**Hand-over note after the visit**

The customer is a model wholesaler who supplies a large chain of hobby shops. The chain reopens his prices every year. He wants a middle-priced machine that stays cheap to build and earns on spares after crashes.

He needs a radio-controlled electric helicopter of the 450 class, 15,000 a year, for club pilots who fly aerobatics.

Flight:
- Main rotor 700 mm across, at 2,600 rpm, reaching 2,800 in a dive. Inverted pull-outs reach 4 g.
- Main blade pitch of at least 10° both ways, with steering on top.
- With the motor off, the pilot lands on the energy left in the rotor, and can still steer the tail.
- 11.1 V, 150 W on average, 6 minutes a flight.
- Flying mass 680 g, with the balance point within 5 mm of the main shaft, fore and aft.
- Outdoors, off dusty grass.

Transport and service:
- It travels with its main blades attached, in a case with 720 x 140 x 260 mm of room (length, width, height).
- The battery pack is changed without tools. Crash repairs need only screwdrivers and hexagon keys.

The customer stocks these, and they must fit:
- Battery pack 100 x 34 x 21 mm, 160 g, 2.0 Ah.
- Micro servos, case 22.8 x 12.2 mm, screws 27.8 mm apart, 0.06 N m continuous and 0.16 N m peak.
- A six-channel receiver, 38 x 22 x 11 mm, and a yaw gyro, 19 x 20 x 14 mm. The transmitter can mix channels. Nothing in the set steadies roll or pitch.

We make small metal and plastic model parts. Long sheet parts don't fit our tumbler, and everything is assembled by hand at benches.

## Design

**What the rotor asks for**

I start with the blades, because they set the largest force. At 2,800 rpm the rotor turns at 293 rad/s. I estimate a blade with its grip and bolt at 28.5 g, centred 167.5 mm out, so the pull is 0.0285 x 0.1675 x 293² = 410 N. Lift is small beside that: a 4 g pull-out on 0.77 kg is 30 N.

Power comes next. The ideal hover power of a 700 mm disc under 7.6 N is about 22 W. The blades' own drag adds about 45 W, at a coefficient I put at 0.015. What 150 W leaves for climbing, after the tail and the motor's losses, has to be worked out. At 2,600 rpm, 150 W can't give more than 0.55 N m at the rotor. I count on 0.5 N m, with 0.8 N m in bursts.

Nothing in the radio steadies roll or pitch, so the head must do it. A bare two-blade head would need extra gyros that the customer doesn't stock. I use a flybar: a 2 mm wire, 220 mm long, with a paddle at each end, rocking on a seesaw through the head block. Mixing arms add its motion to the swashplate's.

**Holding 410 N on a 3 mm pin**

Both grips turn on one 3 x 42 mm spindle of 42CrMo4, so the two pulls meet in steel and the aluminium head block sees little of them. O-rings let the spindle rock. Two radial bearings per grip would be the cheap layout, but I put a bearing of this size at roughly 90 N along its axis. So each grip pulls on a 3 x 8 x 3.5 thrust bearing with grooved races, which I estimate at 590 N static, 1.4 times the load. The outer radial bearing floats in an 8.05 mm seat, and its balls take none of the pull.

The rest of the path is worked at its weakest sections:
- grip rib, 27 mm² of glass-filled polyamide: 15 MPa
- grip fork where it bears on the blade bolt, about 10 mm²: 41 MPa
- M2 end screw, 2.07 mm²: 200 MPa
- spindle beside its thread, 3.9 mm²: 105 MPa

The main blades are spruce, 325 x 32 mm. Moulded or laminated blades would be tougher, but wood is cheap and light. A brass strip of 2.4 x 2 x 220 mm in the nose brings the centre of mass forward to the bolt's line. Behind the bolt the wood alone would see about 6 MPa of shear along the grain, which is close to what spruce bears. Two glued root plates spread that load.

**Pitch and steering**

The transmitter mixes, so three servos push the swashplate directly at 120°, with no mixing levers in the frame. The swashplate moves 5.5 mm each way. Through arms of 18 and 7.5 mm to a 12 mm grip arm, that gives sin⁻¹(5.5 x 7.5 / 18 / 12) = 11°. On its shorter side the rear servo's 13 mm horn reaches about 7.8 mm. That leaves 2.3 mm at a ball 20.5 mm out, or about 6.5° of tilt on top of full collective.

A spinning blade tries to flatten its pitch with about 0.03 N m at 11°. Through the same arms that is 2.5 N at the grip and about 1 N at the swashplate. For two blades over three servos it comes to about 0.01 N m each, against 0.06 continuous. Air loads come on top and need a flight test. The tail servo's load is still to be calculated.

**Power to two rotors**

A brushless outrunner of 3,550 rpm/V drives a 150-tooth gear through a 13-tooth pinion. At 2,600 rpm the motor turns at 30,000, which is 76 % of its free speed on 11.1 V. Peak tooth force is 0.8 / 11.5 / 0.00325 = 21 N, or 21 / (5 x 0.5 x 0.46) = 18 MPa at the tooth root of a moulded acetal gear 5 mm wide. Speed and heat have still to be reckoned in. The motor mount slides 0.6 mm each way, so the mesh is set from outside.

For power-off landings a roller clutch sits between the main gear and the shaft. The tail gear is bolted to the shaft itself, below the clutch, so the tail keeps turning with the rotor. That M2 cross bolt and the one in the head each carry 0.8 / 0.005 = 160 N per shear plane, or 77 MPa.

The tail could be driven by a long shaft with two bevel pairs. I choose a toothed belt inside the boom, because a quarter twist turns the axis for nothing. Gears of 106 and 25 teeth give 4.24 times rotor speed. Drawing the boom back tensions the belt.

The tail grips have the same load path in small. At 11,870 rpm I estimate 207 N on a thrust bearing of about 260 N. The tail slider is pushed 8 mm off its shaft on a sleeve 12.5 mm long, so it would jam only at a friction of 12.5 / 16 = 0.78.

**Frame, skin and packing**

One moulded frame would need a complicated tool, and a single crack would scrap it. I stack 1 mm aluminium plates instead: two upper ones 22 mm apart and two lower ones 39 mm apart, with moulded bearing blocks clamped between the upper pair. At this volume they are stamped. They are too long for our tumbler, so they are brushed before anodising.

Levers, grips, blocks and tail cases are moulded, mostly in PA6-GF30. The bores of the main gear and the counter gear are drilled and reamed afterwards, in jigs that centre on the teeth. Shafts, collars and hubs are turned. The shafts that carry the rotors are hardened and ground.

The boom is 12 mm tube with a 0.4 mm wall, steadied by two 3 mm braces. The blades fold back on their bolts into a foam holder that snaps over the boom.

The canopy is blow-moulded HDPE with a formed window. Two grommets and a sliding clip hold it, so it comes off by hand. The pack lies on a plate that slopes 22° down to the nose, under a hook-and-loop strap. Its weight must sit well forward to balance the tail. The speed controller rides in the nose, in the air from the vents.

The front servos' leads run outside the right-hand upper plate in clips, clear of the linkage. They pass a 9 x 8 mm window and a 9 mm hole, both of which let a 2.54 x 7.7 mm plug through.

**Building and mending it**

The head, gear stack, motor and boom are built on the bench. The right plate is laid down, then blocks, bearings, countershaft and boom. The belt is hung while everything is open, and the left side closes over it. The gear stack slides in sideways through a gap in the plates, and the main shaft drops through it. After a crash, that shaft and gear stack come out the same way without splitting the frame.

**Check against the brief**

- Rotor 700 mm: met, 2 x (37 + 313).
- 2,800 rpm: to be tested. The polyamide at 41 MPa bears about 100, and a class 8.8 screw at 200 MPa yields at 640. But fatigue isn't worked out yet, both thrust bearing ratings are estimates, and the glued blade root needs a spin test. A root that lets go throws the blade, so the test must reach twice the pull, at 2,800 x √2 = 3,960 rpm, in a guarded rig. The blades spin there in their own grips and on their own spindle, with plain steel rings in place of the thrust bearings, which 820 N would dent. The maker must confirm the bearings' ratings.
- 4 g inverted: the head's cross bolt sees about 7 MPa. The shaft collar's set screw holds by friction and is to be tested.
- Pitch of 10° both ways with steering: met by geometry, at 11° plus about 6.5° of swashplate tilt.
- Power-off landing: tail control is met by the drive layout. The landing itself isn't shown. At 2,600 rpm the blades hold at least 0.0285 x (0.1675 x 272)² = 59 J, or 0.9 s of hover at 67 W, and only part of that is usable. The flare must be worked out, then flown.
- 6 minutes at 150 W: 15 Wh out of 22.2 Wh. Met on paper, to be flown.
- 680 g: missed. I estimate about 770 g with the blade holder. I know no cheap way to lose 90 g: will the customer take 770?
- Balance within 5 mm: too close to call. I estimate 4.4 mm behind the shaft. With the pack 6 mm further up its slope it would be 5.6 mm, and the way down brings the pack 6 x cos 22° = 5.6 mm forward: 5.6 - 5.6 x 160 / 770 = 4.4 mm. The canopy's nose is full enough to clear the pack's front corners by over 1 mm, where a slimmer one would touch them. A first machine must be balanced before that shape is fixed, as 1 g more at the tail rotor, 432 mm back, shifts it by 432 / 770 = 0.6 mm.
- Case: met. Length is 697 mm with the tail rotor level and width 122 mm over the fin. Height is 232 mm as packed, and about 254 mm with the flybar fully tipped and feathered.
- The customer's pack, servos, receiver and gyro: all have their places.
- Dust: the ball bearings are shielded, but the thrust bearings are only greased. To be tested.
- Pack change without tools: met.
- Repairs with screwdrivers and hexagon keys alone: met. An M2 nut that lies free needs a 4 mm spanner too. So the nut on the head's cross bolt sits in a groove in the block, and those on the tail blades' screws sit between ribs, as on the tail gear. The nuts on the servo horns' balls do lie free, so spare horns come with their balls fitted. Pressed and glued groups, such as the tail shaft with its pulley, must be sold assembled too.
- Price: not costed. Parts, tools and bench time must be priced before release, spares included.

The thin spots are the walls beside the M2 threads, 0.5 mm in the spindle and 0.49 mm in the tail hub. The pack has no fuse. The controller guards against low voltage, a blocked rotor and heat. It can't stop a short in its own leads. I have drawn no fuse there, as one that failed in flight would take the radio with it. That fire risk stays open: the customer must be asked whether he wants a fuse at the pack and a separate battery for the radio.

The model that follows still weighs about 770 g. It isn't released before the tests are passed and the mass agreed.

design.py (build123d, millimetres) builds the pieces and their assembly, and ends with product, the parts list, where each made piece names the folder of its shop programs. Part 1 of 4:

FILE: design.py
"""450-class electric helicopter: stacked aluminium frames, flybar head, 120 degree swashplate, belt-driven tail.
x to the nose, y to the left, z up the main shaft; the skids stand on z = 0."""
import functools
import math
from bisect import bisect
from itertools import accumulate

from build123d import *


X, Y, Z = Vector(1, 0, 0), Vector(0, 1, 0), Vector(0, 0, 1)
SIDES = (1, -1)  # left, right
PITCH = {1.6: 0.35, 2: 0.4, 2.5: 0.45, 3: 0.5}  # ISO metric coarse threads
PILOT, CLEAR = 1.6, 2.2  # holes for 2 mm screws: in the plastic that they cut into, and through
DRAFT = 0.6
TIGHT, BOND, RUNS = 0.04, 0.1, 0.15  # a moulded hole: under the bearing that it seats, over what is glued in it, over what turns in it
FLOATS = 0.05  # a moulded seat over the bearings that slide along it
BITE = 4  # the depth of a thread in plastic
SNUG, LEAD_IN = 0.03, 0.3  # a reamed hole over the pin that works in it; the chamfer at the mouth of a seat

# Frame
GAP, SHEET, STAND_OFF = 22, 1, 7.5
UPPER_Y = GAP / 2 + SHEET  # outer face of an upper plate
LOWER_Y = UPPER_Y + STAND_OFF + SHEET  # outer face of a lower plate
CUP_FLOOR = 0.8  # of a cup washer
BLOCK_Z, BLOCK_SCREW, BLOCK_SEAT = (138.5, 109.7), 8.5, 1.2  # main bearing blocks; each bearing lies toward the block's outer face
COUNTER_Z, COUNTER_SCREWS = (105, 89), ((7, -7), (7, -13.5))  # countershaft blocks
JOINER_AF, JOINER_LENGTH = 3.5, 19.6
BOOM_Z, BOOM_D, BOOM_WALL, BOOM_LENGTH, BOOM_X = 113, 12, 0.4, 347, -66
CLAMP_X, CLAMP_SCREW = -78.5, (10.5, 8.7)
BOOM_SLOT, BOOM_PEG = (2.5, 10), (2.5, 7)  # width and length of the key slot, which lets the belt go slack; diameter of the peg hole and its way from the end
POSTS = ((32, 138), (30, 105))
MOUNT_Z, MOUNT_SIZE, MOUNT_X, MOUNT_SCREW = 85.3, (36.4, 39, 3.7), 38.7, 15  # motor mount
MOTOR_SCREW, MOTOR_SLIDE = 8, 0.6  # the mount slides in the lower plates, so that the mesh is set from outside
TRAY_AT, TRAY_SLOPE, TRAY_PITCH = (50.5, 96.5), 22, 15  # battery support
SUPPORT_SIZE, SUPPORT_END = (34.2, GAP, 5.75), 3
TRAY_SIZE, TRAY_START, TRAY_SCREWS = (56, 36), 1.5, ((7.5, 7.5), (7.5, -7.5), (27.5, 0))  # battery plate
FLOOR_Z, FLOOR_SCREWS, FLOOR_ENDS = 53.5, (69, 5, -57), (-60, 112.5)  # bottom plate
BRACKET_X, BRACKET_Z, BRACKET_TOP = -27, (128.5, 134.5), 181
BRACKET_ARCH = (6, 8.5)  # width and height: the rear servo's horn swings up between the bracket's feet
CANOPY_POST, POST_LENGTH = (-14, 135), 24.5
STRUT_X, STRUT_TOP, STRUT_LEAN, STRUT_WIDTH, STRUT_SCREW = (60, -46), 50, 9.5, 10.5, 15
SKID_Y, SKID_Z, SKID_D, SKID_WALL, SKID_START = 45, 4.2, 5.5, 0.5, -61
SKID_RUN, SKID_RADIUS, SKID_ANGLE, SKID_TOE = 147, 35, 38, 10
AERIAL_TUBE, AERIAL_AT, AERIAL_START, AERIAL_LENGTH = (3, 0.6), (31.5, 48.5), -160, 275

# Drive
MAIN_GEAR, PINION = (0.5, 150, -0.3), (0.5, 13, 0.3)  # module, teeth, shift
TAIL_GEAR, COUNTER_GEAR = (0.6, 106, 0), (0.6, 25, 0.5)
BACKLASH = 0.06  # off each gear
MOTOR_X = MAIN_GEAR[0] * (MAIN_GEAR[1] + PINION[1]) / 2
COUNTER_X = -TAIL_GEAR[0] * ((TAIL_GEAR[1] + COUNTER_GEAR[1]) / 2 + COUNTER_GEAR[2])
BELT_PITCH, BELT_TEETH, BELT_WIDTH, PULLEY_TEETH, PULLEY_D, PULLEY_WIDTH = 2.032, 397, 3, 11, 6.6, 3.6  # MXL
TAIL_X = COUNTER_X - BELT_PITCH * (BELT_TEETH - PULLEY_TEETH) / 2
SHAFT_D, SHAFT_LENGTH, SHAFT_Z, SHAFT_HOLE = 5, 116, 82, 4.5
GEAR_Z, TAIL_GEAR_Z, PINION_Z, PINION_LENGTH = 99, 92.5, 91.3, 11
GEAR_SCREWS, SPOKES = 8.5, 8
SLEEVE_Z, CLUTCH_Z, SPACER_HEIGHT = 84.5, 92.5, 1.6
MOTOR_SHAFT = 3.175
MAIN_BEARING, TAIL_BEARING = (5, 11, 5), (3, 8, 3)  # bore, outside, width

# Head
SWASH_Z, SWASH_DROP, OUTER_R, INNER_R = 162.5, 7, 20.5, 14.5
WASHOUT_Z, WASHOUT_X, WASHOUT_OFFSET, WASHOUT_ARMS = 179, 6.8, 1.5, (19, -9.5)
GUIDE_Y, GUIDE_LENGTH, GUIDE_HOLE, GUIDE_DEPTH = 4.2, 18.7, 1.55, 4
HEAD_Z, FLYBAR_Z, SPINDLE_Z, HEAD_R, HEAD_HALF = 190, 203, 220, 5.2, (4.5, 6.4, 7.5)
HEAD_SLOT = (9, 15, 2.5)  # width, height, and how far its middle is above the flybar
MIXER_X, MIXER_Y, MIXER_ARMS, ARM_THICK, MIXER_CRANK = -7.5, 8.2, (18, -7.5), 2.6, 1.4  # the long arm is cranked inward, clear of the cage
SEESAW_HALF, SEESAW_D, CAGE_X, CAGE_Y, CAGE_THICK = 18, 6.8, 19.5, 19, 3
FLYBAR_LENGTH, FLYBAR_THREAD, PADDLE_X, WEIGHT_HALF = 220, 9, 103, 3.75
WEIGHT_X = PADDLE_X - WEIGHT_HALF  # each paddle is jammed against its weight
SPINDLE_LENGTH, GRIP_Y, GRIP_THROAT, GRIP_ARM, BLADE_Y, ROOT_THICK = 42, 9, 24.3, 12, 37, 4.8
BALL_D, BALL_NECK, BALL_FACE = 4.75, 2.9, 1.3  # link balls: from the middle to the foot and to the screw's face
EYE_D, EYE_THICK, SOCKET_D, END_LENGTH, ROD_THREAD = 6.8, 2.1, 4.77, 10.5, 5
SOCKET_MOUTH = 4.55  # the ball springs it open on its way in
LONG_ROD, PITCH_LINK = 41.5, 17.3  # between the balls
TEETER, FOLDS, FOLD_STOP = 10, (97.5, -100), 108
HOLDER_X, HOLDER_THICK = -229, 8

# Servos
SERVO_CASE, SERVO_AXIS, SERVO_HOLES, SERVO_EAR = (22.8, 12.2), 6.1, (8.6, -19.2), 2.5  # micro servo, 27.8 between the screws
HORN, TAIL_HORN, HORN_FACES = 13, 7.5, (13, 15)
FRONT_SERVO_X, FRONT_SERVO_Z, REAR_SERVO = 23.3, (126.4, 113.6), (-30, 119)
TAIL_SERVO_X, TAIL_SERVO_ROLL, TAIL_SERVO_OUT, CLIP_SCREW, CLIP_HALF = -126, 55, 17.5, 9, 2.5

# Tail
GUIDE_X, FIN_X, FIN_Z, FIN_SCREW, SADDLE_LUG = (-191, -322), -269, 120.5, 8.3, (4.5, 10.5)
BRACE_TUBE, BRACE_LENGTH, BRACE_EYE = (3, 0.5), 205, 3
CASE_Y, CASE_LIP, FIN_Y, FIN_THICK = 7.5, 0.7, 9.3, 1.6
CASE_SCREWS, CASE_FIN_SCREWS, IDLER_AT = ((-8.8, 0), (6.5, -8), (31, 8.7)), ((22.4, 8.7), (22.4, -8.7)), (9.5, 8.1)
TAIL_HUB_Y, TAIL_ARM, TAIL_LINK, TAIL_BOLT = -32, 8, 11.1, 18.5
TAIL_PITCH = -8  # with the servo centred the tail is pushed to the left, against the main rotor's torque
CRANK_AT, CRANK_ARMS, CRANK_DROP, CRANK_THICK = (13, -15.4), (13, 13), 12.6, 3
SLIDER_BALL, SLIDER_OFFSET, YOKE_GAP = 4, 8, 6.6  # the ball lies near the shaft and the sleeve is long, so that the slider can't cock


def at(point, z_dir=Z, x_dir=None):
    return Plane(Vector(point), x_dir=x_dir, z_dir=z_dir).location


def about(point, axis, angle):
    return Pos(Vector(point)) * Location((0, 0, 0), tuple(axis), angle) * Pos(-Vector(point))


def spot(place, *point):
    return (place * Pos(*point)).position


def way(place, local=Z):
    return spot(place, local) - place.position


def outline(points):
    """A face through the corners (x, y) or (x, y, radius)."""
    edges, ends = [], []
    for before, corner, after in zip([points[-1], *points], points, [*points[1:], points[0]]):
        here, radius = Vector(corner[:2]), corner[2] if corner[2:] else 0
        back, on = ((Vector(p[:2]) - here).normalized() for p in (before, after))
        half = math.radians(back.get_angle(on)) / 2
        run = radius / math.tan(half)
        ends.append((here + back * run, here + on * run))
        if radius:
            edges.append(Edge.make_three_point_arc(ends[-1][0], here + (back + on).normalized() * radius * (1 / math.sin(half) - 1), ends[-1][1]))
    edges += [Edge.make_line(a[1], b[0]) for a, b in zip(ends, [*ends[1:], ends[0]]) if (a[1] - b[0]).length > 1e-6]
    face = Face(Wire(edges))
    return face if face.normal_at().Z > 0 else -face


def frame(x0, x1, y0, y1, radius=0):
    return [(x0, y0, radius), (x1, y0, radius), (x1, y1, radius), (x0, y1, radius)]


def mirrored(half):
    """A whole outline from its half at y > 0."""
    return [*half, *[(p[0], -p[1], *p[2:]) for p in half[::-1] if p[1]]]


def teeth(module, count, shift):
    """An involute gear of 20 degrees, with a tooth on +x."""
    pitch, angle = module * count / 2, math.radians(20)
    base, tip, root = pitch * math.cos(angle), pitch + module * (1 + shift), pitch - module * (1.25 - shift)
    involute = lambda r: math.sqrt((r / base) ** 2 - 1) - math.acos(base / r)
    half = lambda r: (module * (math.pi / 2 + 2 * shift * math.tan(angle)) - BACKLASH) / (2 * pitch) + involute(pitch) - involute(max(r, base))
    point = lambda r, k, flank: Vector(r * math.cos(t := 2 * math.pi * k / count + flank * half(r)), r * math.sin(t))
    flank = (root, (max(root, base) + tip) / 2, tip)
    edges = []
    for k in range(count):
        edges += [Edge.make_three_point_arc(*(point(r, k, -1) for r in flank)), Edge.make_line(point(tip, k, -1), point(tip, k, 1)),
                  Edge.make_three_point_arc(*(point(r, k, 1) for r in flank[::-1])), Edge.make_line(point(root, k, 1), point(root, k + 1, -1))]
    return Face(Wire(edges))


def aerofoil(nose, tail, thick, edge):
    """A symmetric section from y = nose back to y = tail, across x, with a blunt trailing edge."""
    rise = lambda t: 5 * thick * (0.2969 * t ** 0.5 - 0.126 * t - 0.3516 * t ** 2 + 0.2843 * t ** 3 - 0.1036 * t ** 4) + edge / 2 * t * t
    point = lambda t, k: Vector(0, nose + (tail - nose) * t, k * rise(t))
    arcs = [Edge.make_three_point_arc(*(point(t, k) for t in span)) for k in SIDES for span in ((0, 0.008, 0.03), (0.03, 0.08, 0.15), (0.15, 0.3, 0.45), (0.45, 0.7, 1))]
    return Face(Wire([*arcs, Edge.make_line(point(1, 1), point(1, -1))]))


def boss(start, toward, d, height, draft=0, mode=Mode.ADD):
    with Locations(at(start, toward)):
        if draft:
            Cone(d / 2, d / 2 - height * math.tan(math.radians(draft)), height, align=(Align.CENTER, Align.CENTER, Align.MIN), mode=mode)
        else:
            Cylinder(d / 2, height, align=(Align.CENTER, Align.CENTER, Align.MIN), mode=mode)


def bore(start, toward, d, depth, draft=0):
    boss(start, toward, d, depth, draft, Mode.SUBTRACT)


def lead_in(mouth, toward, d, edge=LEAD_IN):
    bore(mouth, toward, d + 2 * edge, 2 * edge, 45)


def drilled(start, toward, d, depth):
    """A blind hole that ends in the drill's point."""
    revolve(at(start, toward) * (Plane.XZ * outline([(0, 0), (d / 2, 0), (d / 2, depth), (0, depth + 0.3 * d)])), Axis(start, toward), mode=Mode.SUBTRACT)


def tapped(start, toward, d, depth):
    """A blind thread, with the tap drill two and a half pitches deeper."""
    drilled(start, toward, d - PITCH[d], depth + 2.5 * PITCH[d])
    bore(start, toward, d, depth)


def spin(profile, axis=Axis.Z, mode=Mode.ADD):
    """Revolves corners (radius, height) about the axis."""
    revolve(at(axis.position, axis.direction, Y if abs(axis.direction.X) > 0.9 else X) * (Plane.XZ * outline(profile)), axis, mode=mode)


def sleeve(bore_d, outside, z0, z1, edge=0.2):
    """The profile of a plain bush or pin, chamfered outside."""
    r = outside / 2
    return [(bore_d / 2, z0), (r - edge, z0), (r, z0 + edge), (r, z1 - edge), (r - edge, z1), (bore_d / 2, z1)]


def swing(centre, axis, point, anchor, length):
    """The least turn about the axis that brings point to a link's length from anchor."""
    foot = centre + axis * (point - centre).dot(axis)
    arm, reach = point - foot, anchor - foot
    a, b = arm.dot(reach), axis.cross(arm).dot(reach)
    spread = math.acos((arm.length ** 2 + reach.length ** 2 - length ** 2) / 2 / math.hypot(a, b))
    return min(((math.degrees(math.atan2(b, a) + k * spread) + 180) % 360 - 180 for k in SIDES), key=abs)


def link_at(start, end, axis):
    """Places a link: x from ball to ball, z as near the ball's axis as that allows."""
    along = (end - start).normalized()
    return at(start, axis - along * axis.dot(along), along)


# Places that follow from the sizes
TRAY = at((TRAY_AT[0], 0, TRAY_AT[1])) * Rot(0, TRAY_SLOPE, 0)
TRAY_HOLES = [(spot(TRAY, s, 0, 0).X, spot(TRAY, s, 0, 0).Z) for s in (0, TRAY_PITCH)]
BLOCK_HOLES = [(k * BLOCK_SCREW, z) for z in BLOCK_Z for k in SIDES]
COUNTER_HOLES = [(COUNTER_X + x, z) for z, screws in zip(COUNTER_Z, COUNTER_SCREWS) for x in screws]
CLAMP_HOLES = [(CLAMP_X + i * CLAMP_SCREW[0], BOOM_Z + k * CLAMP_SCREW[1]) for k in SIDES for i in (-1, 1)]
JOINERS = [*BLOCK_HOLES, *COUNTER_HOLES, *CLAMP_HOLES]
LONG_JOINTS = [*COUNTER_HOLES[2:], CLAMP_HOLES[3]]  # joiners that also carry the lower plates
STAND_OFFS = [*LONG_JOINTS, POSTS[1], TRAY_HOLES[0]]
MOUNT_HOLES = [(MOUNT_X + k * MOUNT_SCREW, MOUNT_Z + MOUNT_SIZE[2] / 2) for k in SIDES]
FLOOR_HOLES = [(x, FLOOR_Z) for x in FLOOR_SCREWS]
SERVO_EARS = [*[(FRONT_SERVO_X - x, z) for z in FRONT_SERVO_Z for x in SERVO_HOLES], *[(REAR_SERVO[0] - x, REAR_SERVO[1]) for x in SERVO_HOLES]]
TAIL = Pos(TAIL_X, 0, BOOM_Z)
LONG_BALL, SHORT_BALL = Vector(MIXER_ARMS[0], 0, ARM_THICK + BALL_NECK - MIXER_CRANK), Vector(MIXER_ARMS[1], 0, ARM_THICK + BALL_NECK)  # on a mixing arm
BALL_Y = MIXER_Y + SHORT_BALL.Z  # the plane of the pitch links
RADIUS_PIN = WASHOUT_ARMS[1] - WASHOUT_OFFSET
RADIUS_LINK = math.hypot(WASHOUT_Z - SWASH_Z, INNER_R + RADIUS_PIN)
CAGE_LINK = math.dist((WASHOUT_X - BALL_NECK, WASHOUT_ARMS[0] - WASHOUT_OFFSET, WASHOUT_Z), (0, CAGE_Y, FLYBAR_Z))
BRACE_ENDS = (Vector(FLOOR_SCREWS[2], LOWER_Y + BRACE_EYE / 2, FLOOR_Z), Vector(FIN_X, SADDLE_LUG[0] + BRACE_EYE / 2, BOOM_Z - SADDLE_LUG[1]))
BRACE_SPAN = (BRACE_ENDS[0] - BRACE_ENDS[1]).length
BRACE_SKEW = math.degrees(math.asin((BRACE_ENDS[0].Y - BRACE_ENDS[1].Y) / BRACE_SPAN))

HALVES = (Rot(0, 0, 0), Rot(0, 0, 180))  # the left blade's half of the head, and the right one's
SEESAW = Pos(0, 0, FLYBAR_Z) * Rot(0, -TEETER, 0)
MIXERS, GRIPS, BLADES = [], [], []
for half, fold in zip(HALVES, FOLDS):
    mixer = SEESAW * half * at((MIXER_X, MIXER_Y, 0), Y, X)
    grip = Pos(0, 0, SPINDLE_Z) * half
    mixer = about(mixer.position, Y, swing(mixer.position, Y, spot(mixer, LONG_BALL), spot(half, INNER_R, 0, SWASH_Z), LONG_ROD)) * mixer
    grip = about(grip.position, Y, swing(grip.position, Y, spot(grip, -GRIP_ARM, BALL_Y, 0), spot(mixer, SHORT_BALL), PITCH_LINK)) * grip
    MIXERS.append(mixer)
    GRIPS.append(grip)
    BLADES.append(grip * Pos(0, BLADE_Y, 0) * Rot(0, 0, 90 + fold))

TAIL_CLIP = at((TAIL_SERVO_X, 0, BOOM_Z)) * Rot(TAIL_SERVO_ROLL - 90, 0, 0)  # y along the mounts' legs, z toward the servo's base
SERVOS = [*[at((FRONT_SERVO_X, k * (GAP / 2 - SERVO_EAR), z), Y * k, -X) for k, z in zip(SIDES, FRONT_SERVO_Z)],
          at((REAR_SERVO[0], UPPER_Y + SERVO_EAR, REAR_SERVO[1]), -Y, -X),
          TAIL_CLIP * at((0, TAIL_SERVO_OUT, CLIP_HALF + SERVO_EAR), -Z, -X)]
HORNS = [SERVOS[0], SERVOS[1], SERVOS[2] * Rot(0, 0, 180), SERVOS[3] * Rot(0, 0, -90)]
HORN_BALLS = [*[horn * at((HORN, 0, HORN_FACES[0] - BALL_NECK), -Z) for horn in HORNS[:2]],
              *[horn * Pos(reach, 0, HORN_FACES[1] + BALL_NECK) for horn, reach in zip(HORNS[2:], (HORN, TAIL_HORN))]]
OUTER_BALLS = [Rot(0, 0, angle) * at((OUTER_R, 0, SWASH_Z - SWASH_DROP), X) for angle in (60, -60, 180)]
INNER_BALLS = [Rot(0, 0, angle) * at((INNER_R, 0, SWASH_Z), X) for angle in (0, 180, -90, 90)]

TAIL_HALVES = [TAIL * Pos(0, TAIL_HUB_Y, 0) * Rot(0, angle, 0) for angle in (0, 180)]
TAIL_GRIPS = [half * Rot(0, 0, TAIL_PITCH) for half in TAIL_HALVES]
YOKE_Y = TAIL_HUB_Y + TAIL_ARM * math.sin(math.radians(TAIL_PITCH)) + math.sqrt(TAIL_LINK ** 2 - (TAIL_ARM * (1 - math.cos(math.radians(TAIL_PITCH)))) ** 2)
SLIDER_Y = YOKE_Y + YOKE_GAP  # the middle of the slider's bearing
CRANK_TURN = -math.degrees(math.asin((SLIDER_Y - CRANK_AT[1]) / CRANK_ARMS[0]))
CRANK = TAIL * Pos(*CRANK_AT, -CRANK_DROP) * Rot(0, 0, CRANK_TURN)
CRANK_BALL = CRANK * at((0, CRANK_ARMS[1], CRANK_THICK / 2 - BITE - BALL_NECK), -Z)
TAIL_ROD = link_at(HORN_BALLS[3].position, CRANK_BALL.position, Z)


# Frame

GEAR_GAP = 39.8  # the front of the gap in all four plates, through which the gear stack slides out sideways
UPPER_OUTLINE = [(50.5, 142, 7), (-12, 142, 20), (-32, 137.5, 20), (-62, 124.8, 15), (-92.2, 124.8, 3), (-92.2, 101.2, 3), (-66, 101.2, 4), (-56, 83.8, 4), (-29.3, 85.8, 3),
                 (-29.3, 92, 2), (-34, 92, 2), (-38.8, 94.5, 2), (-38.8, 102.2, 1.5), (-28, 102.2, 4), (-22, 104.8, 4), (-7, 104.8, 1.5), (-4.5, 106.4, 1.5), (6, 106.4, 1.5), (8.5, 104.8, 1.5),
                 (20, 104.8, 4), (26, 102.2, 4), (GEAR_GAP, 102.2, 1.5), (GEAR_GAP, 97.6, 1.5), (67.5, 86.4, 2.5), (69.8, 91.7, 2.5), (50.5, 99.5, 1)]
LEAD_WINDOW = frame(-3, 6, 119, 127, 2.9)  # the front servos' plugs pass through it
UPPER_WINDOWS = [frame(16.9, 40.3, 107.2, 132.8, 0.6), frame(-36.4, -13, 112.6, 125.4, 0.6), frame(-85.5, -71.5, 108, 118, 1.5), LEAD_WINDOW]
TIE_SLOT = (4, 2)
UPPER_SLOTS, LOWER_SLOTS = [*[(0, z) for z in BLOCK_Z], (COUNTER_X, COUNTER_Z[0]), (-58, 104), (-58, 99)], [(35.5, 54.5), (-20, 54.5)]
UPPER_HOLES = [*JOINERS, *POSTS, *TRAY_HOLES, *SERVO_EARS, CANOPY_POST, *[(BRACKET_X, z) for z in BRACKET_Z]]
RELIEF_HOLE = (-53, 115, 9)  # for the servo leads and their plugs
LOWER_OUTLINE = [(76, 50.5, 2), (57, 91, 6), (54.5, 101, 4), (45, 114.5, 5), (26.3, 108.5, 3), (26.3, 102.2, 2), (GEAR_GAP, 102.2, 1.5), (GEAR_GAP, 90.8, 3), (19.5, 90.8, 3), (10.5, 58, 2),
                 (-19.5, 58, 2), (-29.3, 92.1, 3), (-42, 92.1, 10), (-67, 109.5, 3), (-73, 103.5, 3), (-57.5, 86, 8), (-51, 65, 5), (-61, 55.5, 3), (-61, 50.5, 1.5),
                 *[p for x in STRUT_X[::-1] for p in ((x - 4.3, 50.5, 0.6), (x - 4.3, 53.2, 0.6), (x + 4.3, 53.2, 0.6), (x + 4.3, 50.5, 0.6))]]
LOWER_WINDOWS = [[(19, 58.5, 3), (62, 58.5, 3), (51, 82, 3), (26, 82, 3)], *[[(x, z, 1), (x - 18, z + 6, 1), (x - 19, z + 9.5, 1), (x - 1, z + 3.5, 1)] for x, z in ((-26.5, 59), (-29, 67), (-31.5, 75))]]
SPIGOT = (3.1, 0.8)  # of a stand-off, in the lower plate


def make_upper_plate():
    with BuildPart() as plate:
        extrude(outline(UPPER_OUTLINE), SHEET)
        extrude([outline(window) for window in UPPER_WINDOWS], SHEET, mode=Mode.SUBTRACT)
        with Locations(*UPPER_HOLES):
            Hole(CLEAR / 2)
        with Locations(RELIEF_HOLE[:2]):
            Hole(RELIEF_HOLE[2] / 2)
        with BuildSketch():
            with Locations(*UPPER_SLOTS):
                SlotOverall(*TIE_SLOT)
        extrude(amount=SHEET, mode=Mode.SUBTRACT)
    return plate.part


def make_lower_plate():
    with BuildPart() as plate:
        extrude(outline(LOWER_OUTLINE), SHEET)
        extrude([outline(window) for window in LOWER_WINDOWS], SHEET, mode=Mode.SUBTRACT)
        with Locations(*FLOOR_HOLES):
            Hole(CLEAR / 2)
        with Locations(*STAND_OFFS):
            Hole((SPIGOT[0] + BOND) / 2)
        with BuildSketch():
            with Locations(*MOUNT_HOLES):
                SlotCenterToCenter(2 * MOTOR_SLIDE, CLEAR)
            with Locations(*LOWER_SLOTS):
                SlotOverall(*TIE_SLOT)
        extrude(amount=SHEET, mode=Mode.SUBTRACT)
    return plate.part


def block_half(ends, height, screws, bearing, pockets, seat=0):
    """Half a bearing block: split face on z = 0, the shaft along y, the bearing's middle at y = seat; what is left beside it is a lip."""
    outside, width = bearing
    with BuildPart() as block:
        extrude(outline(frame(*ends, -height / 2, height / 2, 0.8)), GAP / 2, taper=DRAFT)
        bore((0, seat - width / 2, 0), Y, outside, width)
        bore((0, -height, 0), Y, outside - 1.4, 2 * height)
        with BuildSketch():
            with Locations(*[(x, 0) for x in screws]):
                RegularPolygon(JOINER_AF / 2 + 0.11, 6, major_radius=False)
        extrude(amount=JOINER_LENGTH / 2, taper=DRAFT, mode=Mode.SUBTRACT)
        with Locations(*[(x, 0) for x in screws]):
            Hole(CLEAR / 2)
        for x0, x1, depth in pockets:
            extrude(Pos(0, 0, GAP / 2) * outline(frame(x0, x1, 1.3 - height / 2, height / 2 - 1.3, 0.6)), -depth, taper=1, mode=Mode.SUBTRACT)
    return block.part


def make_bearing_block():  # grips a 5 x 11 x 5 bearing
    return block_half((-11.5, 11.5), 7, (BLOCK_SCREW, -BLOCK_SCREW), (MAIN_BEARING[1] - TIGHT, MAIN_BEARING[2]), [(-5.2, 5.2, 4)], BLOCK_SEAT)


def make_upper_counter_block():  # seats a 3 x 8 x 3 bearing; 5.6 high for its walls
    return block_half((-10, 10), 5.6, COUNTER_SCREWS[0], TAIL_BEARING[1:], [(-3.7, 3.7, 5.5)])


def make_lower_counter_block():
    return block_half((-16.5, 10), 5.6, COUNTER_SCREWS[1], TAIL_BEARING[1:], [(-3.7, 3.7, 5.5), (-10.2, -5.3, 9.5)])


CLAMP_GAP, CLAMP_POCKET = 0.2, JOINER_LENGTH / 2 + 0.3  # room on each side, so that the screws squeeze the boom


def make_boom_clamp():
    screws = [(i * CLAMP_SCREW[0], k * CLAMP_SCREW[1]) for i in SIDES for k in SIDES]
    with BuildPart() as clamp:
        extrude(Pos(0, 0, CLAMP_GAP) * outline(frame(-13.75, 13.75, -11.7, 11.7, 1.5)), GAP / 2 - CLAMP_GAP, taper=DRAFT)
        bore((-15, 0, 0), X, BOOM_D, 30)
        with Locations((BOOM_X - CLAMP_X - 2.5, 0, BOOM_D / 2)):
            Box(5, BOOM_SLOT[0] - 0.3, 1)  # the key in the boom's slot
        with BuildSketch():
            with Locations(*screws):
                RegularPolygon(JOINER_AF / 2 + 0.11, 6, major_radius=False)
        extrude(amount=CLAMP_POCKET, taper=DRAFT, mode=Mode.SUBTRACT)
        with Locations(*screws):
            Hole(CLEAR / 2)
        extrude(Pos(0, 0, GAP / 2) * outline(frame(-12, 12, -5, 5, 1)), -3.2, taper=1, mode=Mode.SUBTRACT)
        extrude([Pos(0, k * CLAMP_SCREW[1], 0) * outline(frame(-7, 7, -1.4, 1.4, 0.6)) for k in SIDES], 9.2, taper=1, mode=Mode.SUBTRACT)
    return clamp.part


def make_joiner():
    with BuildPart() as joiner:
        with BuildSketch():
            RegularPolygon(JOINER_AF / 2, 6, major_radius=False)
        extrude(amount=JOINER_LENGTH / 2, both=True)
        for k in SIDES:
            bore(Z * k * JOINER_LENGTH / 2, Z * -k, PILOT, 6)
        with Locations((2.3, 0)):
            Box(2, 4, 5.6, mode=Mode.SUBTRACT)  # the gate's mark lies sunk
    return joiner.part


def turned(profile, threads=()):
    """A turned piece, with blind threads (height of the mouth, way in, size, depth) on its axis."""
    with BuildPart() as piece:
        spin(profile)
        for z, toward, d, depth in threads:
            tapped((0, 0, z), Z * toward, d, depth)
    return piece.part


STAND_OFF_PROFILE = [*sleeve(CLEAR, 5, 0, STAND_OFF)[:-1], (SPIGOT[0] / 2, STAND_OFF), *sleeve(CLEAR, SPIGOT[0], 0, STAND_OFF + SPIGOT[1], 0.1)[3:]]
POST_PROFILE, POST_THREADS = sleeve(0, 4.5, -GAP / 2, GAP / 2), [(k * GAP / 2, -k, 2, 5) for k in SIDES]
CANOPY_POST_PROFILE = [(0, 0), (1.8, 0), (2, 0.2), (2, 18), (1.4, 18.8), (1.4, 23), (2, 23.8), (1.3, POST_LENGTH), (0, POST_LENGTH)]
CANOPY_POST_THREADS = [(0, 1, 2, 5.5)]


def make_stand_off():
    return turned(STAND_OFF_PROFILE)


def make_frame_post():
    return turned(POST_PROFILE, POST_THREADS)


def make_canopy_post():
    return turned(CANOPY_POST_PROFILE, CANOPY_POST_THREADS)


MOTOR_HOLES = [(0, 11), (MOTOR_SCREW, 2.7), (-MOTOR_SCREW, 2.7)]  # y and diameter; the motor's screws are 16 apart
MOUNT_OUTLINE = mirrored([(x, MOUNT_SIZE[1] / 2 - cut, r) for x, cut, r in ((-MOUNT_SIZE[0] / 2, 0, 1), (-11.8, 0, 1), (-11.8, 7.5, 3.5), (11.8, 7.5, 3.5), (11.8, 0, 1), (MOUNT_SIZE[0] / 2, 0, 1))])


def make_motor_mount():
    _, width, thick = MOUNT_SIZE
    with BuildPart() as mount:
        extrude(outline(MOUNT_OUTLINE), thick)
        for y, d in MOTOR_HOLES:
            with Locations((MOTOR_X - MOUNT_X, y)):
                Hole(d / 2)
        for i in SIDES:
            for k in SIDES:
                tapped((i * MOUNT_SCREW, k * width / 2, thick / 2), Y * -k, 2, 5)
    return mount.part


SUPPORT_OUTLINE, SUPPORT_WINDOW = frame(-SUPPORT_END, SUPPORT_SIZE[0] - SUPPORT_END, -GAP / 2, GAP / 2, 1), frame(2.5, 23.5, -4.2, 4.2, 3.2)


def make_battery_support():
    _, width, thick = SUPPORT_SIZE
    with BuildPart() as support:
        extrude(outline(SUPPORT_OUTLINE), thick / 2, both=True)
        extrude(outline(SUPPORT_WINDOW), thick, both=True, mode=Mode.SUBTRACT)
        with Locations(*TRAY_SCREWS):
            Hole(1)
        for x in (0, TRAY_PITCH):
            for k in SIDES:
                tapped((x, k * width / 2, 0), Y * -k, 2, 5)
    return support.part


TRAY_OUTLINE = frame(TRAY_START, TRAY_START + TRAY_SIZE[0], -TRAY_SIZE[1] / 2, TRAY_SIZE[1] / 2, 3)


def make_battery_plate():
    with BuildPart() as plate:
        extrude(outline(TRAY_OUTLINE), SHEET)
        with Locations(*TRAY_SCREWS):
            Hole(CLEAR / 2)
    return plate.part


FLOOR_HALF, FLOOR_WEB = LOWER_Y - SHEET, 1  # the web's underside, above the side screws
FORK_X = 89  # the root of the fork that takes the canopy's clip


def make_bottom_plate():
    rear, front = FLOOR_ENDS
    plan = lambda inset: mirrored([(rear + inset, FLOOR_HALF - inset, 1), (76, FLOOR_HALF - inset, 20), (front - inset, 15 - inset, 1.5)])
    foot = STRUT_TOP - FLOOR_Z
    with BuildPart() as plate:
        extrude(outline(plan(0)), 2.5, both=True)
        extrude(Pos(0, 0, FLOOR_WEB) * outline(plan(1.6)), -4, mode=Mode.SUBTRACT)
        extrude(Pos(0, 0, FLOOR_WEB) * outline(frame(front - 5, front + 5, -12, 12)), -4, mode=Mode.SUBTRACT)  # the clip's shoulders slide in here
        with Locations(*[(x, 0, 0) for x in (-25, 14)]):
            Box(1.2, 2 * FLOOR_HALF - 2, 4)
        for k in SIDES:
            with Locations(*[(x, k * (FLOOR_HALF - 4), 0) for x in FLOOR_SCREWS]):
                Box(4.4, 8, 5)
            for x in STRUT_X:
                with Locations((x, k * (FLOOR_HALF + 1.7), foot + 1.5)):
                    Box(8, 6.6, 3)  # the ears in the plates' notches
                boss((x, k * STRUT_SCREW, FLOOR_WEB), -Z, 6.6, FLOOR_WEB - foot)
                bore((x, k * STRUT_SCREW, foot), Z, PILOT, 7)
            for x in FLOOR_SCREWS:
                bore((x, k * FLOOR_HALF, 0), Y * -k, PILOT, 7)
        for window in (frame(21, 56.5, -15, 15, 14), frame(-3, 9, -10, 10, 3), frame(-21, -8, -10, 10, 3), frame(-35, -29, -10, 10, 2), frame(FORK_X, front + 5, -8, 8, 2)):
            extrude(outline(window), 4, both=True, mode=Mode.SUBTRACT)
    return plate.part


def make_servo_nut():  # the servo's case keeps it from turning
    with BuildPart() as nut:
        extrude(outline(frame(-2.3, 2.3, -3.5, 3.5, 0.4)), BITE + 0.5, taper=DRAFT)
        Hole(PILOT / 2)
    return nut.part


def make_anti_rotation_bracket():
    low, high = BRACKET_Z[0] - 2.5, BRACKET_Z[1] + 2.5
    with BuildPart() as bracket:  # x up the slot, y across, z along the pin
        extrude(outline(mirrored([(low, GAP / 2, 0.5), (high, GAP / 2, 0.5), (high, 4.5, 3), (BRACKET_TOP, 3.2, 3)])), 2, both=True)
        with BuildSketch():
            with Locations((161, 0)):
                SlotOverall(34, 2.3)
            with Locations((low, 0)):
                RectangleRounded(2 * BRACKET_ARCH[1], BRACKET_ARCH[0], 1.5)
        extrude(amount=2, both=True, mode=Mode.SUBTRACT)
        for z in BRACKET_Z:
            for k in SIDES:
                bore((z, k * GAP / 2, 0), Y * -k, PILOT, 6)
    return bracket.part


# Landing gear

STRUT_TILT = math.atan2(STRUT_LEAN, STRUT_TOP - SKID_Z)
STRUT_PLANE = Plane((0, 0, STRUT_TOP), x_dir=Y, z_dir=(math.cos(STRUT_TILT), 0, math.sin(STRUT_TILT)))  # the legs lean forward
STRUT_THICK = 3.2


def make_strut():
    def arch(inset):
        drop, inner = (SKID_Z + 3 - STRUT_TOP) / math.cos(STRUT_TILT), STRUT_THICK - inset
        half = [(SKID_Y + 0.9 - inset, drop), (35 - inset, -inset, 13 - inset), (32.4 + inset, -inner, 9.7 + inset), (SKID_Y - 2.2 + inset, drop)]
        left = lambda points: [(-p[0], *p[1:]) for p in points]
        return STRUT_PLANE * outline([*half[:2], *left(half[1::-1]), *left(half[:1:-1]), *half[2:]])

    with BuildPart() as strut:
        loft([Pos(k * STRUT_WIDTH / 2, 0, 0) * arch(0.07 * abs(k)) for k in (-1, 0, 1)], ruled=True)
        for k in SIDES:
            for toward in (X, -X):
                boss((STRUT_LEAN, k * SKID_Y, SKID_Z), toward, 2 * SKID_Z, 6.2, DRAFT)
            bore((STRUT_LEAN - 8, k * SKID_Y, SKID_Z), X, SKID_D - 0.09, 16)
            for toward in (X, -X):
                lead_in(Vector(STRUT_LEAN, k * SKID_Y, SKID_Z) - toward * 6.2, toward, SKID_D)
            bore((0, k * STRUT_SCREW, STRUT_TOP + 1), -Z, CLEAR, 6)
        boss((-1.5, *AERIAL_AT), X, 5.6, 4)
        bore((-8, *AERIAL_AT), X, AERIAL_TUBE[0] - 0.09, 16)
    return strut.part


def make_skid():
    with BuildPart() as skid:
        with BuildLine(Plane.XZ):
            run = Line((0, 0), (SKID_RUN, 0))
            bend = JernArc(run @ 1, run % 1, SKID_RADIUS, SKID_ANGLE)
            PolarLine(bend @ 1, SKID_TOE, SKID_ANGLE)
        with BuildSketch(Plane.YZ):
            Circle(SKID_D / 2)
            Circle(SKID_D / 2 - SKID_WALL, mode=Mode.SUBTRACT)
        sweep()
    return skid.part


def make_skid_cap():
    r, plug = SKID_D / 2, (SKID_D - BOND) / 2 - SKID_WALL
    with BuildPart() as cap:
        spin([(0, 2.5), (r, 2.5, 2), (r, 0), (plug, 0), (plug, -2.6), (plug - 0.3, -3), (1.2, -3), (1.1, 1.2), (0, 1.2)])
    return cap.part


def tube(outside, wall, length):
    with BuildPart() as piece:
        with BuildSketch():
            Circle(outside / 2)
            if wall:
                Circle(outside / 2 - wall, mode=Mode.SUBTRACT)
        extrude(amount=length)
    return piece.part


def make_aerial_tube():
    return tube(*AERIAL_TUBE, AERIAL_LENGTH)


# Drive

MAIN_SHAFT_PROFILE = sleeve(0, SHAFT_D, 0, SHAFT_LENGTH, 0.3)
COLLAR_PROFILE, COLLAR_SCREW = [(2.51, 0), (3.3, 0), (3.3, 1.3), (5.2, 1.3), (5.5, 1.6), (5.5, 5.9), (5.2, 6.2), (2.51, 6.2)], 3.75
CLUTCH_SLEEVE_PROFILE = [(2.51, 0), (2.85, 0), (3, 0.15), (3, 20.1), (3.4, 20.1), (3.4, 21.5), (2.51, 21.5)]
CLUTCH_RING_PROFILE = sleeve(6.03, 8, 0, SPACER_HEIGHT, 0.1)
GEAR_BORE, HUB_SEAT, HUB_HEIGHT = 12.5, 4.99, 8.5  # the clutch is pressed in flush with the hub's top
HUB_PROFILE = [(HUB_SEAT, 0), (10.55, 0), (10.75, 0.2), (10.75, 2), ((GEAR_BORE - TIGHT) / 2, 2), ((GEAR_BORE - TIGHT) / 2, HUB_HEIGHT - LEAD_IN), ((GEAR_BORE - TIGHT) / 2 - LEAD_IN, HUB_HEIGHT),
               (HUB_SEAT + LEAD_IN, HUB_HEIGHT), (HUB_SEAT, HUB_HEIGHT - LEAD_IN)]
KNURL_D, KNURL = 3.1, (3, 8.4)  # the counter gear's seat; above it a waist that clears the main gear, and a collar under the upper bearing
TAIL_END_PLAY = 0.15  # what the tail pulley and its two flanges leave of the room between the bearings
FLANGE_HUB = CASE_Y - CASE_LIP - TAIL_BEARING[2] - (PULLEY_WIDTH + TAIL_END_PLAY) / 2
COUNTER_TOP = BOOM_Z + PULLEY_WIDTH / 2 + FLANGE_HUB - COUNTER_Z[1] + TAIL_BEARING[2] / 2  # the upper flange is pressed on flush with it
COUNTERSHAFT_PROFILE = [(0, 0), (1.3, 0), (1.5, 0.2), (1.5, KNURL[0]), (KNURL_D / 2, KNURL[0] + 0.2), (KNURL_D / 2, KNURL[1]), (1.25, KNURL[1] + 0.8), (1.25, 14.6), (2, 14.6), (2, 15.8), (1.5, 15.8),
                        (1.5, COUNTER_TOP - LEAD_IN), (1.5 - LEAD_IN, COUNTER_TOP), (0, COUNTER_TOP)]
TAIL_SHAFT_PROFILE, TAIL_SHAFT_SEAT = sleeve(0, 3, 0, CASE_Y - TAIL_HUB_Y + 4, LEAD_IN), (3.2, 1.25)  # the set screw's flat: its length, and how far from the axis
PULLEY_BORE = 2.97
FLANGE_PROFILE = [(PULLEY_BORE / 2, 0), (4.75, 0), (4.75, 0.5), (2.1, 0.5), (2.1, FLANGE_HUB), (PULLEY_BORE / 2, FLANGE_HUB)]
BOLT_Z, BOLT_HOLE, CROSS_HOLES = SHAFT_Z + SHAFT_HOLE, 2.05, ((SHAFT_HOLE, Y), (SHAFT_LENGTH - SHAFT_HOLE, X))
HUB_HOLES = [spot(Rot(0, 0, 45 + 90 * k), GEAR_SCREWS, 0, 0) for k in range(4)]


def make_main_shaft():
    with BuildPart() as shaft:
        spin(MAIN_SHAFT_PROFILE)
        for z, toward in CROSS_HOLES:
            bore(Z * z - toward * 5, toward, BOLT_HOLE, 10)
    return shaft.part


def make_shaft_collar():
    with BuildPart() as collar:
        spin(COLLAR_PROFILE)
        bore((0, 0, COLLAR_SCREW), X, 3, 6)
    return collar.part


def make_clutch_sleeve():
    with BuildPart() as clutch_sleeve:
        spin(CLUTCH_SLEEVE_PROFILE)
        bore((0, -5, BOLT_Z - SLEEVE_Z), Y, BOLT_HOLE, 10)
    return clutch_sleeve.part


def make_clutch_ring():
    return turned(CLUTCH_RING_PROFILE)


def make_gear_hub():  # seats a 6 x 10 x 12 one-way bearing
    with BuildPart() as hub:
        spin(HUB_PROFILE)
        with Locations(*HUB_HOLES):
            Hole(1)
    return hub.part


def spoke_windows(inner, outer, spoke):
    """The openings between the spokes of a large gear."""
    half = math.pi / SPOKES
    edge = lambda r, radius: (r * math.cos(t := half - math.asin(spoke / 2 / r)), r * math.sin(t), radius)
    return [Rot(0, 0, 360 / SPOKES * (k + 0.5)) * outline(mirrored([edge(inner, 1.5), edge(outer, 2.5), (outer * 1.03, 0, 18)])) for k in range(SPOKES)]


def make_main_gear(bored=True):
    with BuildPart() as gear:
        extrude(teeth(*MAIN_GEAR), 2.5, both=True)
        for k in SIDES:
            bore(Z * k, Z * k, 68.5, 2)
        extrude(spoke_windows(14, 30.5, 4.5), 2, both=True, mode=Mode.SUBTRACT)
        if bored:
            Hole(GEAR_BORE / 2)
        with Locations(*HUB_HOLES):
            Hole(CLEAR / 2)
    return gear.part


TAIL_GEAR_FLAT = 4.5


def make_tail_drive_gear():
    seat, foot, bolt = CLUTCH_Z - SPACER_HEIGHT - TAIL_GEAR_Z, -9, BOLT_Z - TAIL_GEAR_Z
    with BuildPart() as gear:
        extrude(teeth(*TAIL_GEAR), 3.3)
        bore((0, 0, 1.6), Z, 58, 2)
        extrude(spoke_windows(12, 26, 4), 2, mode=Mode.SUBTRACT)
        spin([(0, 0), (7.3, 0), (7, seat - 1.5), (TAIL_GEAR_FLAT + 0.1, seat - 1.5), (TAIL_GEAR_FLAT, foot), (0, foot)])
        extrude([Pos(0, 0, seat - 1.5) * outline(frame(k * 2.7 - 0.6, k * 2.7 + 0.6, -6.1, -2.5)) for k in SIDES], foot - seat + 1.5, taper=DRAFT)  # two ribs trap the nut
        bore((0, 0, seat), Z, 11, 5)
        Hole(3.03)
        lead_in(Z * seat, -Z, 6.06)
        bore((0, -8, bolt), Y, BOLT_HOLE, 16)
    return gear.part


COUNTER_FACE, COUNTER_BORE = 3.8, KNURL_D - 0.08


def make_counter_gear(bored=True):
    with BuildPart() as gear:
        extrude(teeth(*COUNTER_GEAR), COUNTER_FACE)
        boss((0, 0, 0), -Z, 4.4, 1.75)
        spin([(3, 1.6), (5.4, 1.6), (5.5, 4), (2.9, 4)], mode=Mode.SUBTRACT)
        if bored:
            Hole(COUNTER_BORE / 2)
        else:
            bore(Z * (COUNTER_FACE - 1.2), -Z, COUNTER_BORE - 0.5, 6)
    return gear.part


PINION_SCREW = 2.2


def make_pinion():
    with BuildPart() as pinion:
        extrude(teeth(*PINION), PINION_LENGTH)
        Hole(MOTOR_SHAFT / 2 + 0.005)
        bore((0, 0, PINION_SCREW), -X, 3, 5)
    return pinion.part


def make_countershaft():
    return turned(COUNTERSHAFT_PROFILE)


def make_tail_shaft():
    with BuildPart() as shaft:
        spin(TAIL_SHAFT_PROFILE)
        with Locations((TAIL_SHAFT_SEAT[1] + 1, 0, CASE_Y - TAIL_HUB_Y)):
            Box(2, 4, TAIL_SHAFT_SEAT[0], mode=Mode.SUBTRACT)
    return shaft.part


GROOVE_FLOOR, GROOVE_DEPTH, GROOVE_FLANK = 0.84, 0.69, 20  # an MXL groove to ISO 5294


def pulley_groove():
    """The four corners of a groove on +x."""
    floor, flank = Vector(PULLEY_D / 2 - GROOVE_DEPTH, GROOVE_FLOOR / 2), way(Rot(0, 0, GROOVE_FLANK), X)
    rim = floor + flank * (math.sqrt(floor.dot(flank) ** 2 + (PULLEY_D / 2) ** 2 - floor.length ** 2) - floor.dot(flank))
    return [(rim.X, -rim.Y), (floor.X, -floor.Y), (floor.X, floor.Y), (rim.X, rim.Y)]


PULLEY_OUTLINE = [tuple(spot(Rot(0, 0, 360 / PULLEY_TEETH * (k + 0.5)), x, y, 0))[:2] for k in range(PULLEY_TEETH) for x, y in pulley_groove()]


def make_pulley():  # MXL grooves
    with BuildPart() as pulley:
        extrude(outline(PULLEY_OUTLINE), PULLEY_WIDTH / 2, both=True)
        Hole(PULLEY_BORE / 2)
    return pulley.part


def make_pulley_flange():
    return turned(FLANGE_PROFILE)


# Rotor head

HEAD_SIDE = [(HEAD_Z - FLYBAR_Z, HEAD_HALF[1]), (11.5, HEAD_HALF[1]), (11.5, HEAD_HALF[2]), (SPINDLE_Z - FLYBAR_Z + HEAD_R, HEAD_HALF[2])]  # up, across
HEAD_END = [(HEAD_Z - FLYBAR_Z, HEAD_HALF[0]), (12, HEAD_HALF[0], 4), (14.8, HEAD_R, 4), (SPINDLE_Z - FLYBAR_Z + HEAD_R, HEAD_R, 4)]  # up, along the flybar
HEAD_WINDOW = frame(-HEAD_SLOT[0] / 2, HEAD_SLOT[0] / 2, HEAD_SLOT[2] - HEAD_SLOT[1] / 2, HEAD_SLOT[2] + HEAD_SLOT[1] / 2, 2.2)

DAMPER_BORE, SEESAW_BEARING, SEESAW_FLANGE = (6.5, 4), (3, 6, 2.5), (7.2, 0.6)  # an MF63 flanged bearing
SEESAW_SEAT = SEESAW_BEARING[1] - 0.01
HEAD_BOLT = SHAFT_Z + SHAFT_LENGTH - SHAFT_HOLE - FLYBAR_Z
NUT_GAP, NUT_SINK = 4.1, 0.8  # between the walls that keep an M2 nut from turning; the depth of the head's groove for its nut


def make_head_block():
    spindle, foot = SPINDLE_Z - FLYBAR_Z, HEAD_Z - FLYBAR_Z
    with BuildPart() as block:  # origin on the seesaw's pivot
        extrude(Plane((0, 0, 0), Z, X) * outline(mirrored(HEAD_SIDE)), 8, both=True)
        extrude(Plane((0, 0, 0), Z, Y) * outline(mirrored(HEAD_END)), 8, both=True, mode=Mode.INTERSECT)
        extrude(Plane.YZ * outline(HEAD_WINDOW), 8, both=True, mode=Mode.SUBTRACT)
        bore((0, -8, spindle), Y, 4, 16)
        for k in SIDES:
            bore((0, k * HEAD_HALF[2], spindle), Y * -k, *DAMPER_BORE)
            drilled((0, k * GUIDE_Y, foot), Z, GUIDE_HOLE, GUIDE_DEPTH)
        bore((0, -8, 0), Y, SEESAW_SEAT, 16)
        for k in SIDES:
            lead_in(Y * k * HEAD_HALF[1], Y * -k, SEESAW_SEAT)
        bore((0, 0, foot), Z, SHAFT_D + 0.02, -foot)
        bore((-8, 0, HEAD_BOLT), X, BOLT_HOLE, 16)
        with Locations((-HEAD_HALF[0], 0, HEAD_BOLT)):
            Box(2 * NUT_SINK, NUT_GAP, 10, mode=Mode.SUBTRACT)  # a groove from the foot to the window traps the nut
        bore((0, 0, spindle), Z, 2, 8)
    return block.part


BUTTON_PROFILE = [(1.1, 0), (2.8, 0), (2.8, 2), (9.5, 2), (9.5, 2.7), (5.5, 5.3, 8), (2.05, 5.3), (2.05, 3), (1.1, 3)]
SPINDLE_PROFILE, SPINDLE_THREADS = sleeve(0, 3, -SPINDLE_LENGTH / 2, SPINDLE_LENGTH / 2, 0.1), [(k * SPINDLE_LENGTH / 2, -k, 2, 5) for k in SIDES]
SPINDLE_SPACER_PROFILE = [(1.525, 0), (2.5, 0), (2.5, 1.1), (2.1, 1.5), (1.525, 1.5)]
GRIP_BEARING, GRIP_R, GRIP_FLAT, GRIP_END, NUT_POCKET = (3, 8, 3), (5.3, 7), 5.8, 45.6, 1.8
GRIP_RIB = 5.4  # the bore between the bearings: the spindle's washer can't pass it
GRIP_THRUST, THRUST_SHIM = (3, 8, 3.5), (3.05, 4.8, 0.3)  # an F3-8M thrust bearing; the shim passes its load to the outer bearing's inner ring alone
GRIP_SHOULDER = SPINDLE_LENGTH / 2 - GRIP_BEARING[2] - THRUST_SHIM[2] - GRIP_THRUST[2]  # the rib's outer face, which the blade pulls against the thrust bearing


def make_head_button():
    return turned(BUTTON_PROFILE)


def make_spindle():
    return turned(SPINDLE_PROFILE, SPINDLE_THREADS)


def make_spindle_spacer():
    return turned(SPINDLE_SPACER_PROFILE)


def make_blade_grip():
    barrel, fork = GRIP_R
    face = BALL_Y + BALL_NECK
    with BuildPart() as grip:  # the spindle along y, the leading edge toward +x
        spin([(0, GRIP_Y), (barrel, GRIP_Y), (barrel, 19), (fork, 25, 6), (fork, GRIP_END), (0, GRIP_END)], Axis.Y)
        extrude(outline([(-6.2, 0), (6.2, 0), (6.2, GRIP_END - 1, 6), (-6.2, GRIP_END - 1, 6)]), GRIP_FLAT, both=True, mode=Mode.INTERSECT)
        extrude(outline([(-3, 13), (-8, face, 2), (-GRIP_ARM - 2.6, face, 0.5), (-GRIP_ARM - 2.6, face + BITE, 1), (-8, face + BITE, 3), (-3, 23)]), 2.2, both=True)
        with Locations((0, GRIP_THROAT + 15, 0)):
            Box(20, 30, ROOT_THICK, mode=Mode.SUBTRACT)
        bore((0, GRIP_Y, 0), Y, GRIP_BEARING[1] - TIGHT, GRIP_BEARING[2])
        lead_in(Y * GRIP_Y, Y, GRIP_BEARING[1] - TIGHT)
        bore((0, GRIP_Y, 0), Y, GRIP_RIB, 10)
        bore(Y * GRIP_SHOULDER, Y, GRIP_BEARING[1] + FLOATS, SPINDLE_LENGTH / 2 + 1 - GRIP_SHOULDER)  # the outer bearing floats, and so takes none of the pull
        bore((0, GRIP_END + 1, 0), -Y, GRIP_BEARING[1] + 0.6, GRIP_END - SPINDLE_LENGTH / 2, 0.55)  # the bearings' way in
        bore((0, SPINDLE_LENGTH / 2 + 1, 0), -Y, GRIP_BEARING[1] + 0.14, 0.8, 6)  # and their lead-in
        bore((0, BLADE_Y, -8), Z, 3.05, 16)
        boss((0, BLADE_Y, -GRIP_FLAT + 1), -Z, 8.4, 1 + NUT_POCKET)
        with BuildSketch(Plane.XY.offset(-GRIP_FLAT)):
            with Locations((0, BLADE_Y)):
                RegularPolygon(2.8, 6, major_radius=False)
        extrude(amount=-NUT_POCKET, mode=Mode.SUBTRACT)
        bore((0, BLADE_Y, -8), Z, 3.05, 6)
        bore((-GRIP_ARM, face, 0), Y, PILOT, BITE)
    return grip.part


BLADE_SECTION = (10, -22, 4.4, 0.8)  # nose, tail, thickness, trailing edge; from the bolt's line
BLADE_ENDS, ROOT_PLATE, ROOT_FLAT, ROOT_HOLE = (-12, 313), 0.8, 26, 4.6
ROOT_BUSH_PROFILE = sleeve(3.1, ROOT_HOLE - BOND, 0.1 - ROOT_THICK / 2, ROOT_THICK / 2 - 0.1)
BLADE_PLAN = [(-12, 6.5, 6), (22, 11), (313, 11, 5), (313, -10, 6), (300, -23), (44, -23), (8, -7.5, 12), (-12, -6.5, 6)]


NOSE_WEIGHT, NOSE_SPAN = (2.4, 2), (60, 280)  # a brass strip that brings the blade's centre of mass forward to the bolt's line
NOSE_Y, NOSE_Z = 3.5 - BLADE_SECTION[0], -0.3  # its middle


def blade_strip():
    return Pos(BLADE_ENDS[0], 0, 0) * Rot(180, 0, 0) * aerofoil(*BLADE_SECTION)


def nose_groove(z):
    with BuildSketch(Plane.XY.offset(z)) as groove:
        with Locations((sum(NOSE_SPAN) / 2, NOSE_Y)):
            SlotCenterToCenter(NOSE_SPAN[1] - NOSE_SPAN[0], NOSE_WEIGHT[0] + BOND)
    return groove.sketch


def make_main_blade():
    groove = nose_groove(NOSE_Z + NOSE_WEIGHT[1] / 2)
    with BuildPart() as blade:  # the span along x; the leading edge is toward -y, for a rotor that turns clockwise from above
        extrude(blade_strip(), BLADE_ENDS[1] - BLADE_ENDS[0], dir=X)
        extrude(Rot(180, 0, 0) * outline(BLADE_PLAN), 3, both=True, mode=Mode.INTERSECT)
        with Locations(*[(ROOT_FLAT - 25, 0, k * (ROOT_THICK / 2 - ROOT_PLATE + 1)) for k in SIDES]):
            Box(50, 50, 2, mode=Mode.SUBTRACT)
        Hole(ROOT_HOLE / 2)
        extrude(groove, 4, dir=-Z, mode=Mode.SUBTRACT)
    return blade.part


def make_nose_weight():
    with BuildPart() as weight:
        Box(NOSE_SPAN[1] - NOSE_SPAN[0], *NOSE_WEIGHT)
    return weight.part


def make_nose_filler():  # it closes the groove flush with the blade's underside
    groove = nose_groove(NOSE_Z - NOSE_WEIGHT[1] / 2)
    with BuildPart() as filler:
        extrude(groove, 2, dir=-Z)
        extrude(blade_strip(), BLADE_ENDS[1] - BLADE_ENDS[0], dir=X, mode=Mode.INTERSECT)
    return filler.part


def make_root_plate():
    with BuildPart() as plate:
        extrude(outline(mirrored([(-9, 5.3, 4.5), (4, 5.3, 12), (23, 1.4, 1.2)])), ROOT_PLATE)
        Hole(ROOT_HOLE / 2)
    return plate.part


def make_root_bush():
    return turned(ROOT_BUSH_PROFILE)


SMALL_BEARING, ARM_RIB = (2, 5, 2.5), 0.5
ARM_HUB = 2 * SMALL_BEARING[2] + ARM_RIB
SEESAW_BARREL, SEESAW_FLAT, PIVOT_THREAD = (8.6, 4.4), 4, 2.5  # its middle, with a flat for each pivot screw's shoulder


def make_seesaw(thread=True):
    barrel, length = SEESAW_BARREL
    with BuildPart() as seesaw:
        spin(mirrored([(0, SEESAW_HALF), (SEESAW_D / 2, SEESAW_HALF), (SEESAW_D / 2, length / 2 + 0.5), (barrel / 2, length / 2)]), Axis.X)
        Box(3 * SEESAW_HALF, 2 * SEESAW_FLAT, 2 * barrel, mode=Mode.INTERSECT)
        for k in SIDES:
            boss((k * MIXER_X, 0, 0), Y * k, 4.4, MIXER_Y - 0.3)
            boss((k * MIXER_X, 0, 0), Y * k, 3.4, MIXER_Y)
        for k in SIDES:
            bore((k * MIXER_X, k * MIXER_Y, 0), Y * -k, PILOT, BITE + 0.6)
            if thread:
                bore((0, 0, 0), Y * k, 2, SEESAW_FLAT)
            bore((k * SEESAW_HALF, 0, 0), X * -k, SMALL_BEARING[1] - TIGHT, SMALL_BEARING[2])
            lead_in(X * k * SEESAW_HALF, X * -k, SMALL_BEARING[1] - TIGHT)
            bore((k * SEESAW_HALF, 0, 0), X * -k, 3.6, SMALL_BEARING[2] + 0.4)
            bore((k * SEESAW_HALF, 0, 0), X * -k, 2.6, SEESAW_HALF, 0.5)
    return seesaw.part


def bearing_seats(face, toward):
    """Two seats in an arm's hub, and between them the rib that holds the arm on its bearings."""
    bore(face, toward, SMALL_BEARING[1] - 0.8, ARM_HUB)
    for start in (0, ARM_HUB - SMALL_BEARING[2]):
        bore(Vector(face) + toward * start, toward, SMALL_BEARING[1] - TIGHT, SMALL_BEARING[2])
    lead_in(face, toward, SMALL_BEARING[1] - TIGHT)
    lead_in(Vector(face) + toward * ARM_HUB, -toward, SMALL_BEARING[1] - TIGHT)


def lever(arms, bosses):
    """A moulded arm with two bearings in its hub and a screw's hole at each end; bosses: (x, z, way) of those behind the balls."""
    long, short = arms
    with BuildPart() as arm:
        extrude(outline(mirrored([(short - 2.3, 2.1, 2), (0, 2.9, 10), (long + 2.3, 2.1, 2)])), ARM_THICK)
        boss((0, 0, 0), Z, 7, ARM_HUB)
        for x, z, toward in bosses:
            boss((x, 0, z), toward, 3.9, BITE - ARM_THICK, 2)
        bearing_seats((0, 0, 0), Z)
        with Locations((long, 0), (short, 0)):
            Hole(PILOT / 2)
    return arm.part


def make_mixing_arm():
    long, short = MIXER_ARMS
    with BuildPart() as arm:
        add(lever(MIXER_ARMS, [(short, 0, -Z)]))
        extrude(Plane.XZ * outline([(long - 7, ARM_THICK), (long - 3.5, ARM_THICK - MIXER_CRANK), (long + 3, ARM_THICK - MIXER_CRANK), (long + 3, ARM_THICK)]), 4, both=True, mode=Mode.SUBTRACT)
        extrude(Plane.XZ * outline([(long - 7.5, 0), (long - 4, -MIXER_CRANK), (long, -MIXER_CRANK), (long, 0)]), 1.9, both=True)
        boss((long, 0, 0), -Z, 3.9, BITE - ARM_THICK + MIXER_CRANK, 2)
        with Locations((long, 0)):
            Hole(PILOT / 2)
    return arm.part


RADIUS_BARREL = 5.6  # long, so that the link can't rock and let the swashplate lag


def make_washout_arm():
    reach = WASHOUT_X - RADIUS_BARREL / 2 - 0.05
    with BuildPart() as arm:
        add(lever(WASHOUT_ARMS, [(WASHOUT_ARMS[0], ARM_THICK, Z)]))
        boss((WASHOUT_ARMS[1], 0, ARM_THICK), -Z, 4, ARM_THICK + reach)
        bore((WASHOUT_ARMS[1], 0, -reach), Z, 1.25, BITE + 0.6)
    return arm.part


def make_washout_base(holes=True):
    with BuildPart() as base:
        for k in SIDES:
            boss((0, 0, 0), Z * k, 12, 5, DRAFT)
        for k in SIDES:
            boss((0, -k * WASHOUT_OFFSET, 0), X * k, 5, WASHOUT_X - 0.3)
            boss((0, -k * WASHOUT_OFFSET, 0), X * k, 3.4, WASHOUT_X)
            bore((k * WASHOUT_X, -k * WASHOUT_OFFSET, 0), X * -k, PILOT, WASHOUT_X - 1.5)
        Hole((SHAFT_D + SNUG) / 2 if holes else SHAFT_D / 2 - 0.2)
        if holes:
            with Locations((0, GUIDE_Y), (0, -GUIDE_Y)):
                Hole(GUIDE_HOLE / 2)
    return base.part


def eye(x):
    """The ring of a link, which snaps over a 4.75 ball."""
    with Locations((x, 0)):
        Cylinder(EYE_D / 2, EYE_THICK)
        Sphere(SOCKET_D / 2, mode=Mode.SUBTRACT)
        Cylinder(SOCKET_MOUTH / 2, EYE_THICK, mode=Mode.SUBTRACT)


def double_link(length):
    with BuildPart() as link:
        extrude(outline(frame(2.8, length - 2.8, -1.4, 1.4)), EYE_THICK / 2, both=True)
        eye(0)
        eye(length)
    return link.part


def make_pitch_link():
    return double_link(PITCH_LINK)


def make_cage_link():
    return double_link(CAGE_LINK)
